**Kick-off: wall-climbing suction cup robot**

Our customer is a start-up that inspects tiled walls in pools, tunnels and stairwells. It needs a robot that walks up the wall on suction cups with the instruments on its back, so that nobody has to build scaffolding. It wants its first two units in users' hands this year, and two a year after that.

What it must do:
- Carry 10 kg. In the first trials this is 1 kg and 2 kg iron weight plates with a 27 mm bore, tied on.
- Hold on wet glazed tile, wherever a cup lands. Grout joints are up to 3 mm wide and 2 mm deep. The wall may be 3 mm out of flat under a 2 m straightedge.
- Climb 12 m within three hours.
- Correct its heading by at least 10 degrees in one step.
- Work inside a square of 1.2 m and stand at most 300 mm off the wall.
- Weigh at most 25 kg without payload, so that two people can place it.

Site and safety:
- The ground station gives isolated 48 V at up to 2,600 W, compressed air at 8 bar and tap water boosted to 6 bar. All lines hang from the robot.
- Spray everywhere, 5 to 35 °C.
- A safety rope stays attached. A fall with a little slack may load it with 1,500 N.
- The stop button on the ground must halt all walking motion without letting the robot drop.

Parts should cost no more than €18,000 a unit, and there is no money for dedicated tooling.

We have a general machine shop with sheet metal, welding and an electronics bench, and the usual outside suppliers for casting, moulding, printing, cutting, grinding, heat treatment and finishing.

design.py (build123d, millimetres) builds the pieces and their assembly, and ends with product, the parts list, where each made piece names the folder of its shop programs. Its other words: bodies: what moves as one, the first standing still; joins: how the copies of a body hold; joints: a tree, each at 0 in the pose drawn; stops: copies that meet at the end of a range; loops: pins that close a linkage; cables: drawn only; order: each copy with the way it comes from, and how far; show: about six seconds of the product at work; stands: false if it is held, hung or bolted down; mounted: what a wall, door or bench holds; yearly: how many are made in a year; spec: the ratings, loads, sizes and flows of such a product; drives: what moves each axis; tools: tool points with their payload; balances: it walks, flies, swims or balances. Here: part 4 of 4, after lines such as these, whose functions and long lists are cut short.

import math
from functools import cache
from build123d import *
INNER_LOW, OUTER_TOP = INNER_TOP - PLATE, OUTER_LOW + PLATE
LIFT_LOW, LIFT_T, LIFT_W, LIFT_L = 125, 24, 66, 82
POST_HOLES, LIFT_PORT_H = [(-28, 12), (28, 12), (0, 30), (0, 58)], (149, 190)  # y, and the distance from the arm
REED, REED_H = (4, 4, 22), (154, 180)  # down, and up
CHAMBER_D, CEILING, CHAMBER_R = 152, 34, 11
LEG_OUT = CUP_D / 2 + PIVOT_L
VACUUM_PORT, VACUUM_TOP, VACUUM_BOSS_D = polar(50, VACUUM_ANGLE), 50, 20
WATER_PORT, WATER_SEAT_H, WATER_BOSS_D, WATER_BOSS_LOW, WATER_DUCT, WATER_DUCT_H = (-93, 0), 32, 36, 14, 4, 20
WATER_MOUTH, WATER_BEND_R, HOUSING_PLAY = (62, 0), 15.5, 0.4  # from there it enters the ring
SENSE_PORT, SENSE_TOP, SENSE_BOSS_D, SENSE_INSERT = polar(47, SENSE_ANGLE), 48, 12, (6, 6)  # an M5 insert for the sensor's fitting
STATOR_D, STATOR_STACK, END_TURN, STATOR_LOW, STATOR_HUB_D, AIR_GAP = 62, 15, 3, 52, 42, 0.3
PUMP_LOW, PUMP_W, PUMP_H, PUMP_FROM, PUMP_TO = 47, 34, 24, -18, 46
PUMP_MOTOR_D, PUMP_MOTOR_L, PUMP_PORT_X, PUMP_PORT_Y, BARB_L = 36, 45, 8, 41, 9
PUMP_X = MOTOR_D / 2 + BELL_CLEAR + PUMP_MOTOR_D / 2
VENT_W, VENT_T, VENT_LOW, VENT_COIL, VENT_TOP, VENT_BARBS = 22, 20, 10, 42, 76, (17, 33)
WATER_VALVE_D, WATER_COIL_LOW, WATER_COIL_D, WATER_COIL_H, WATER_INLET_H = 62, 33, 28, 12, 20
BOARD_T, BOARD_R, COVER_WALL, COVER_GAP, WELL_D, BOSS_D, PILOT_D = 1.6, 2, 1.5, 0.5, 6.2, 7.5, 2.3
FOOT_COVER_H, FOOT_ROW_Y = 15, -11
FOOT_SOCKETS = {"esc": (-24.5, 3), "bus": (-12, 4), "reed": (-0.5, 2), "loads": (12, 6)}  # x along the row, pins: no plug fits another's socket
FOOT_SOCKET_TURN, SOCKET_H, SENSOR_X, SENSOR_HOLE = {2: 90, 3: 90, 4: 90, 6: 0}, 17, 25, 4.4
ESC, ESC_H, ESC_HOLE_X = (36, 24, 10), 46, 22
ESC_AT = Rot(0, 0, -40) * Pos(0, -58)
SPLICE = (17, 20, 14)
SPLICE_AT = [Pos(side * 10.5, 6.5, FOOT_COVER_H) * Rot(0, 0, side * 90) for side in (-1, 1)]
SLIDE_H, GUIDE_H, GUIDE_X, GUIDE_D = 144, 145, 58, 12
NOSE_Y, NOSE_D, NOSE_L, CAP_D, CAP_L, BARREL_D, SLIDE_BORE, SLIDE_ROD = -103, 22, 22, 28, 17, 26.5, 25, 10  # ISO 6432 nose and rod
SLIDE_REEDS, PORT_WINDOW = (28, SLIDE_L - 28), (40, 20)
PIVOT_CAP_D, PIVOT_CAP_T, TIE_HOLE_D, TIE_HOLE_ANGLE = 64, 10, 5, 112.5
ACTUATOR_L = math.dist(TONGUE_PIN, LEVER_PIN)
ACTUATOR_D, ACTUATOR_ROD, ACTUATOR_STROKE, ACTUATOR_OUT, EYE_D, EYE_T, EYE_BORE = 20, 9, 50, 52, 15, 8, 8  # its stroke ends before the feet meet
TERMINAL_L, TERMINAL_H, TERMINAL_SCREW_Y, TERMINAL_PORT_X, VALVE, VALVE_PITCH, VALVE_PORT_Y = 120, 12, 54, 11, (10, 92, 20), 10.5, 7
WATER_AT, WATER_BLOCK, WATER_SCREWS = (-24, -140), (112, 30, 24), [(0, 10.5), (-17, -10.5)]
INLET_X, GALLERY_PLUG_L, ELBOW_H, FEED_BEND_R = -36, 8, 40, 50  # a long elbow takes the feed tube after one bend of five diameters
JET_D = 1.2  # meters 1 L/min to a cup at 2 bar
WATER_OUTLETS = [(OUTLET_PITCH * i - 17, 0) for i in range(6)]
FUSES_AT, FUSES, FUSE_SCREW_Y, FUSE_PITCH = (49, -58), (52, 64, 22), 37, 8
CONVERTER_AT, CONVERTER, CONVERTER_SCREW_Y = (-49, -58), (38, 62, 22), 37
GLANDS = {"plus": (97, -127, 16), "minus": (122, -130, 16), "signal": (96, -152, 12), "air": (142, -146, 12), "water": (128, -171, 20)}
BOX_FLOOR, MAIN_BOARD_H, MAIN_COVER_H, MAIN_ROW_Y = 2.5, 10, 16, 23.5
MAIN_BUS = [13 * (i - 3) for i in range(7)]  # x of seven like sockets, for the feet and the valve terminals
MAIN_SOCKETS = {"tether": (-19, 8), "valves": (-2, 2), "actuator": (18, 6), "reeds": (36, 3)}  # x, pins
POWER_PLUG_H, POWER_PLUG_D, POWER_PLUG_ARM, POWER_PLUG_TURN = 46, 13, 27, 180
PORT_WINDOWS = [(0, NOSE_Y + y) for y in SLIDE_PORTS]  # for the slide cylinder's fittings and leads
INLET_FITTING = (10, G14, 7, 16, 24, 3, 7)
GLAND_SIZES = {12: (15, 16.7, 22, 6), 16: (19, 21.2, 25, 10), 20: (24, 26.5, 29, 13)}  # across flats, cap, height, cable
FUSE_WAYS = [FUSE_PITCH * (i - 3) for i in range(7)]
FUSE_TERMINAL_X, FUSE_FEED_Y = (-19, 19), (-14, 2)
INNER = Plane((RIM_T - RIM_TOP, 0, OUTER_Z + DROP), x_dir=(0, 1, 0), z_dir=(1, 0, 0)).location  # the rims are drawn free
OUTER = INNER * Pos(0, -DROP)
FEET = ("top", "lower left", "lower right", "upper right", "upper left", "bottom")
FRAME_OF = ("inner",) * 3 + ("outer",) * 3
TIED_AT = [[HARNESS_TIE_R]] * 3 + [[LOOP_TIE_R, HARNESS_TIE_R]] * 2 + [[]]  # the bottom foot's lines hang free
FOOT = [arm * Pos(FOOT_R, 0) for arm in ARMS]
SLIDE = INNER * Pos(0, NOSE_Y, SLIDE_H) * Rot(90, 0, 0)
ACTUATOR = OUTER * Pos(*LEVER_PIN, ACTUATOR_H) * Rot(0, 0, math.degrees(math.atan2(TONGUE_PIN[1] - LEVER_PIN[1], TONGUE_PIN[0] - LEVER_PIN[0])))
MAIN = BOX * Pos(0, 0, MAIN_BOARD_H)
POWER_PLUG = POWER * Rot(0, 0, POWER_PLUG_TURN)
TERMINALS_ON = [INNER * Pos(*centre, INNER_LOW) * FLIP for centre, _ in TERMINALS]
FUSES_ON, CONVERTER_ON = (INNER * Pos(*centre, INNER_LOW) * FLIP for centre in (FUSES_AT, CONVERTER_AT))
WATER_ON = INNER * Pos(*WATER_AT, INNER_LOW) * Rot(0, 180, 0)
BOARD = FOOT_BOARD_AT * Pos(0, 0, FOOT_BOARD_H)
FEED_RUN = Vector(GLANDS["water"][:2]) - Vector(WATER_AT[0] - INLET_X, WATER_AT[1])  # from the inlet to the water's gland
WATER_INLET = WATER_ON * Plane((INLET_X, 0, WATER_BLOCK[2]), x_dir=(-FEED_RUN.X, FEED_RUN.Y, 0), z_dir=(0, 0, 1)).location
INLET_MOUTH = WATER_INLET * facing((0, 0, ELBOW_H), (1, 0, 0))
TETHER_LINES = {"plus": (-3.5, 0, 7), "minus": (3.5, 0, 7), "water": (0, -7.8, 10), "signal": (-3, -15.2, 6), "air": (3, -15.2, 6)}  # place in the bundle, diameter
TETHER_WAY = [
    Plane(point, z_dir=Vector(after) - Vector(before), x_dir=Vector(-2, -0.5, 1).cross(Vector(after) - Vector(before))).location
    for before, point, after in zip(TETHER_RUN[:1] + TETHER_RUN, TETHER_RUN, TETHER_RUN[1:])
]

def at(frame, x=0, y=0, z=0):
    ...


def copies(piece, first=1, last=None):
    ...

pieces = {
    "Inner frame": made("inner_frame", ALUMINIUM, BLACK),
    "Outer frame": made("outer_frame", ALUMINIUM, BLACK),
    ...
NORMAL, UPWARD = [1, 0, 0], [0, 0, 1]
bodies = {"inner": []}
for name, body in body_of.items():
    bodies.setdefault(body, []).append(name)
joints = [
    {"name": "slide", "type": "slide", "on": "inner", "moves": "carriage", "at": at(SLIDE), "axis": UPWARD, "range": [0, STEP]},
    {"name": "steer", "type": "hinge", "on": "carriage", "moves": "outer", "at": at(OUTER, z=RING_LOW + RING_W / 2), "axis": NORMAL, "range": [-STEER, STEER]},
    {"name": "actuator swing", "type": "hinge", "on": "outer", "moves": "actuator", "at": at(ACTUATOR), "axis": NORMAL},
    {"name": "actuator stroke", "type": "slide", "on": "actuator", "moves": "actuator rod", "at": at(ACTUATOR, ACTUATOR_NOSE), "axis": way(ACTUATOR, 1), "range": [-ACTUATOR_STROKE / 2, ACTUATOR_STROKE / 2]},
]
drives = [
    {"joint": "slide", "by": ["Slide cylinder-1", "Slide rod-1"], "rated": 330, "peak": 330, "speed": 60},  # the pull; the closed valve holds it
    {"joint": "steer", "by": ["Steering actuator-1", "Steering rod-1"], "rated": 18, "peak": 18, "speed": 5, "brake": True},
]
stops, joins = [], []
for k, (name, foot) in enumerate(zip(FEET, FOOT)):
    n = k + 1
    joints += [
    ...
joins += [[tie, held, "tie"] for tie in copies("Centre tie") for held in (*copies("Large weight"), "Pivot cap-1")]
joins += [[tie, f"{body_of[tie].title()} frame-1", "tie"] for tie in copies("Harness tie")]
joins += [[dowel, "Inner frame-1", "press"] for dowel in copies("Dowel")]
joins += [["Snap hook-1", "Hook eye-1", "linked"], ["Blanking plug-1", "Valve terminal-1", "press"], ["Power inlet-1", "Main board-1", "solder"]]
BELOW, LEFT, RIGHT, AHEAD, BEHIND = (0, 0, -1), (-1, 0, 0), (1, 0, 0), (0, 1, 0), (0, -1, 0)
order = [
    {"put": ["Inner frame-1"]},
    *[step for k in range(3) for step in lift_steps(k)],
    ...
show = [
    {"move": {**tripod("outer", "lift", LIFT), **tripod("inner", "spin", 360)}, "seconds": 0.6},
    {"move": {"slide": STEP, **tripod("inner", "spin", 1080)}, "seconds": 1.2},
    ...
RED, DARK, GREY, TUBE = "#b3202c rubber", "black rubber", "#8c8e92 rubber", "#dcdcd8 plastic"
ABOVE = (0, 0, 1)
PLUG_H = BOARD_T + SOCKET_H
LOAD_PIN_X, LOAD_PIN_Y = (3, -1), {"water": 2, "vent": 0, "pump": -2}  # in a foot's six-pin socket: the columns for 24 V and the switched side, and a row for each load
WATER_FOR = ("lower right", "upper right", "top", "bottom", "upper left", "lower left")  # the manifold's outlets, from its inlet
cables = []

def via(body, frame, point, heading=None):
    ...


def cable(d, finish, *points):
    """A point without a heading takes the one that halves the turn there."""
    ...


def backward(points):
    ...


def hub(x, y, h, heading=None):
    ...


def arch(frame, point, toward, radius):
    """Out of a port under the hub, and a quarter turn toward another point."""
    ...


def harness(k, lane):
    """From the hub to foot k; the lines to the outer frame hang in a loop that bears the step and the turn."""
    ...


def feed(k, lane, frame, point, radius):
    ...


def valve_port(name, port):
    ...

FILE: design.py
for k, foot in enumerate(FOOT):
    frame, leg, cup = FRAME_OF[k], f"{FEET[k]} leg", f"{FEET[k]} cup"
    high = 68 if len(TIED_AT[k]) == 2 else 0  # so much higher the lines arrive along an outer arm
    fixed = lambda x, y, h, heading=None: via(frame, foot, (x, y, h), heading)
    riding = lambda x, y, h, heading=None: via(cup, foot, (x, y, h), heading)
    by_board = lambda x, y, h, heading=None: via(cup, foot * BOARD, (x, y, h), heading)
    socket = lambda name, dx=0, dy=0: by_board(FOOT_SOCKETS[name][0] + dx, FOOT_ROW_Y + dy, PLUG_H, ABOVE)
    esc = lambda end, y: via(cup, foot * ESC_AT, (end * ESC[0] / 2, y, ESC_H + 7.5), LEFT)
    clamp = lambda pole, x, heading: via(cup, foot * BOARD * SPLICE_AT[pole], (x, 4 - SPLICE[1] / 2, 5), heading)

    loops = [
        [riding(-16, -92, 100 + 0.25 * high), by_board(20, -48, 50), by_board(66, -40, 40), by_board(56, -2, 24)],
        [riding(-30, -100, 96 + 0.15 * high), riding(-28, -98, 70), by_board(-40, 12, 20)],
    ]
    for pole, finish in enumerate((RED, DARK)):
        cable(2.8, finish, *feed(k, 3 * pole, FUSES_ON, (FUSE_TERMINAL_X[1 - pole], FUSE_WAYS[k], FUSES[2] - 2), 26 + 3 * pole),
              fixed(-30, -62, 106 + 0.7 * high - 5 * pole), *loops[pole], clamp(1 - pole, -5.4, AHEAD))
        cable(1.6, finish, socket("loads", LOAD_PIN_X[pole], LOAD_PIN_Y["pump"]), riding(52 + 8 * pole, -44, 112), riding(PUMP_X + 20 * pole - 9, -12, 136), riding(PUMP_X + 24 * pole - 12, 0, PUMP_LOW + PUMP_H + PUMP_MOTOR_L + 4, BELOW))
        cable(1.6, finish, socket("loads", LOAD_PIN_X[pole], LOAD_PIN_Y["water"]), riding(30, -54, 92 + 2 * pole), riding(-14, -52, 92 + 2 * pole), riding(-52, -32, 78 + 3 * pole), riding(WATER_PORT[0] + 10, -10, 70 + 3 * pole, (-1, 1, 0)))
    cable(2.8, RED, clamp(1, 5.4, BEHIND), by_board(34, 12, 30), by_board(18, 6, 44), riding(-4, -66, 94), riding(-20, -78, 80), riding(-10, -80, 58), esc(1, -9.5))
    cable(2.8, DARK, clamp(0, 0, BEHIND), riding(-11, -67, 61), esc(1, -6))
    bus = feed(k, 4, MAIN, (MAIN_BUS[k], MAIN_ROW_Y, PLUG_H), 25)
    cable(4, DARK, *bus, fixed(-36, -52, 104 + 0.8 * high), by_board(-48 + 0.2 * high, -28 + 0.1 * high, 62 + 0.3 * high), by_board(-20, -16, 50), *backward([socket("bus")]))
    for i, (d, finish) in enumerate(((2.8, DARK), (2.8, DARK), (2.8, DARK), (3.5, GREY))):  # three phases and the Hall lead
        cable(d, finish, esc(-1, 9 - 3.4 * i), riding(-47.5 - 3.4 * i, -15.5 + 0.3 * i, 51.5), riding(-37, 3.4 * i - 8, 49.5, RIGHT), riding(-27.5, 3.4 * i - 8, STATOR_LOW, (2, 0, 1)))
    cable(2.4, GREY, socket("esc"), riding(5, -71, 76.5), riding(-12, -57, 70), via(cup, foot * ESC_AT, (ESC[0] / 2 - 2, 8, ESC_H + ESC[2]), BELOW))
    cable(2.6, DARK, socket("loads", sum(LOAD_PIN_X) / 2, LOAD_PIN_Y["vent"]), riding(64, -44, 88), riding(PUMP_X + 25, -14, 80), riding(PUMP_X + 24, 44, 66), riding(44, 90, 60), via(leg, foot, (VENT_W / 2, LEG_OUT + VENT_T / 2, VENT_COIL + 19), LEFT))
    cable(2.4, GREY, socket("reed"), riding(36, -50, 104), fixed(24, -14, 128), fixed(LIFT_T / 2 - 1, 0, REED_H[0], ABOVE))

    cable(4, TUBE, riding(*SENSE_PORT, SENSE_TOP + 16, ABOVE), riding(-44, -2, 79), riding(-32, -29, 76), riding(0, -42, 72), riding(21, -37, 76), riding(42, -39, 88), by_board(SENSOR_X, FOOT_ROW_Y, FOOT_COVER_H + 8, BELOW), by_board(SENSOR_X, FOOT_ROW_Y, BOARD_T + 6, BELOW))
    barb_at = lambda h, heading: via(leg, foot, (VENT_W / 2 + BARB_L, LEG_OUT + VENT_T - 7, h), heading)
    cable(6, TUBE, riding(*VACUUM_PORT, VACUUM_TOP + 19, ABOVE), riding(32, 62, 90), riding(50, 86, 68), barb_at(VENT_BARBS[1], LEFT))
    cable(6, TUBE, barb_at(VENT_BARBS[0], RIGHT), riding(60, 94, 34), riding(PUMP_X + 19, 90, 76), riding(PUMP_X + 11, 61, 102), riding(PUMP_X + PUMP_PORT_X, PUMP_PORT_Y, PUMP_LOW + PUMP_H + BARB_L, BELOW))
    water = [hub(20, -112, 62)] * (FEET[k] == WATER_FOR[0]) + harness(k, 5)  # the first outlet's tube passes the inlet's elbow
    cable(4, TUBE, *arch(WATER_ON, (*WATER_OUTLETS[WATER_FOR.index(FEET[k])], WATER_BLOCK[2] + 16), water[0], 20), *water,
          fixed(-42, -50, 98 + 0.7 * high), riding(-62, -78, 76 + 0.3 * high), riding(-88, -64, 56), riding(WATER_PORT[0], -WATER_VALVE_D / 2 - 3, WATER_SEAT_H + WATER_INLET_H, AHEAD))
    for port, h in enumerate(LIFT_PORT_H):
        cable(4, TUBE, *feed(k, 1 + port, *valve_port(FEET[k], port), 22),
              fixed(-39, -52, 108 + 1.1 * high), fixed(-21, -84 - 9 * port, h - 14 - 10 * port + (0.3 + 0.02 * port) * high, (1, -0.15, 0.3 + 0.5 * port - 0.009 * high)), fixed(0, -LIFT_W / 2 - 16, h, AHEAD))


def tether(name):
    """From the floor up in the tied bundle, and through its gland."""
    (x, y, gland), (u, v, _) = GLANDS[name], TETHER_LINES[name]
    top = INNER_LOW + GLAND_SIZES[gland][2]
    bundle = [via("inner", INNER * spot, (u, v, 0), ABOVE) for spot in TETHER_WAY]
    return bundle + [hub(x + 11, y - 24, top + 46), hub(x, y, top, BELOW), hub(x, y, INNER_LOW - 10, BELOW)]


def bridge(start, end, radius):
    """From one port under the hub to another."""
    return arch(*start, via("inner", *end), radius) + backward(arch(*end, via("inner", *start), radius))


# The lines from the ground
main = lambda name: (MAIN, (MAIN_SOCKETS[name][0], -MAIN_ROW_Y, PLUG_H))
converter = lambda end, x=0: (CONVERTER_ON, (x, end * (CONVERTER[1] / 2 - 6), CONVERTER[2]))
base = lambda i, side, end: (TERMINALS_ON[i], (side * TERMINAL_PORT_X, end * TERMINAL_SCREW_Y, TERMINAL_H + 3))
for pole, name in enumerate(("plus", "minus")):
    x, y, _ = GLANDS[name]
    cable(TETHER_LINES[name][2], RED, *tether(name), hub(x + 14 - 6 * pole, y + 24, 80), hub(108 + 8 * pole, -76 + 14 * pole, 93),
          via("inner", FUSES_ON, (FUSES[0] / 2 - 3, FUSE_FEED_Y[1 - pole], FUSES[2] / 2), LEFT))
bend = WATER_INLET * Pos(FEED_RUN.length - FEED_BEND_R, 0, ELBOW_H - FEED_BEND_R) * Rot(90, 0, 0)
cable(TETHER_LINES["water"][2], TUBE, *tether("water"), *[via("inner", bend * Rot(0, 0, angle), (FEED_BEND_R, 0, 0), AHEAD) for angle in (0, 30, 60, 90)],
      via("inner", INLET_MOUTH, (0, 0, INLET_FITTING[4] + 2), BELOW))
cable(TETHER_LINES["air"][2], TUBE, *tether("air"), hub(134, -116, 66), hub(96, -50, 62), *backward(arch(*base(1, 1, 1), hub(96, -50, 62), 30)))
cable(TETHER_LINES["signal"][2], GREY, *tether("signal"), hub(90, -134, 80), hub(82, -80, 54), hub(76, 10, 46), hub(20, 100, 46), *backward(arch(*main("tether"), hub(20, 100, 46), 24)))

# Under the hub
for pole, finish in enumerate((RED, DARK)):
    cable(2.8, finish, *bridge((FUSES_ON, (FUSE_TERMINAL_X[1 - pole], FUSE_WAYS[6], FUSES[2] - 2)), converter(1, 12 * pole - 6), 16 + 3 * pole))
cable(7, DARK, *arch(*converter(-1), hub(-22, 40, 44), 46), hub(-22, 40, 44), via("inner", POWER_PLUG, (POWER_PLUG_ARM, 0, POWER_PLUG_H), LEFT))
for port, (x, y) in enumerate(PORT_WINDOWS):
    between = [hub(x - 5, y + 22, 62)] if port == 0 else []
    cable(6, TUBE, *arch(*valve_port("slide", 1 - port), hub(x, y, 0), 17), *between, hub(x, y, 82, ABOVE), hub(x, y, SLIDE_H - CAP_D / 2 - 17, ABOVE))
cable(6, TUBE, *bridge(base(1, -1, 1), base(0, 1, 1), 30))
cable(4, GREY, *bridge((MAIN, (MAIN_BUS[-1], MAIN_ROW_Y, PLUG_H)), base(0, -1, -1), 28))
cable(4, GREY, *bridge(main("valves"), base(1, 1, -1), 28))
cable(5, GREY, *bridge(base(0, 1, -1), base(1, -1, -1), 30))
for z, x in zip(SLIDE_REEDS, (16, 14)):
    y = NOSE_Y + z - 19
    cable(2.4, GREY, *arch(*main("reeds"), hub(x, 80, 58), 20), hub(x, y + 30, 66), hub(x, y, 100, ABOVE), hub(x, y, 132, ABOVE), via("inner", SLIDE, (BARREL_D / 2 + 3, 0, 10 - z), BELOW))
cable(4.5, DARK, *arch(*main("actuator"), hub(90, 110, 70), 24), hub(100, 96, 80), hub(128, 60, 130), via("actuator", ACTUATOR, (28, -40, -8)), via("actuator", ACTUATOR, (24, -ACTUATOR_D / 2, 0), AHEAD))

product = {
    "name": "Six-footed wall climber with water-ring suction feet",
    "yearly": 2,
    "pieces": pieces,
    "bodies": bodies,
    "joins": joins,
    "joints": joints,
    "stops": stops,
    "loops": [{"between": ["actuator rod", "carriage"], "at": at(ACTUATOR, ACTUATOR_L), "axis": NORMAL}],
    "drives": drives,
    "tools": [{"on": "Pivot cap-1", "at": at(OUTER, z=OUTER_TOP + PIVOT_CAP_T), "payload_kg": 10}],  # spread over both frames: the eight plates
    "cables": cables,
    "order": order,
    "show": show,
    "balances": True,  # it walks
    "stands": False,
    "mounted": copies("Soft rim"),  # they hold by suction, three or six at a time
    "spec": {
        "grams": 31500,  # with the 10 kg of plates
        "volts": 48,
        "watts": 2600,
        "loads": [
            {"on": "Rope eye-1", "newtons": 1500, "way": UPWARD},  # a fall with one step of slack in the rope
            {"on": "Pivot cap-1", "newtons": 100, "way": [0, 0, -1]},
            {"on": "Tether plate-1", "newtons": 60, "way": [0, 0, -1]},  # 15 m of tether
            {"in": "Water manifold-1", "bar": 6},
        ],
        "flows": [
            {"of": "water", "bar": 6, "bore": JET_D, "in": at(INLET_MOUTH, z=10), "out": at(WATER_ON, *WATER_OUTLETS[-1], WATER_BLOCK[2] + 8)},
            {"of": "water", "bar": 0.5, "bore": 3, "in": at(FOOT[0], *WATER_PORT, WATER_SEAT_H - 3), "out": at(FOOT[0], *WATER_MOUTH, CEILING + 2)},
        ],
    },
}
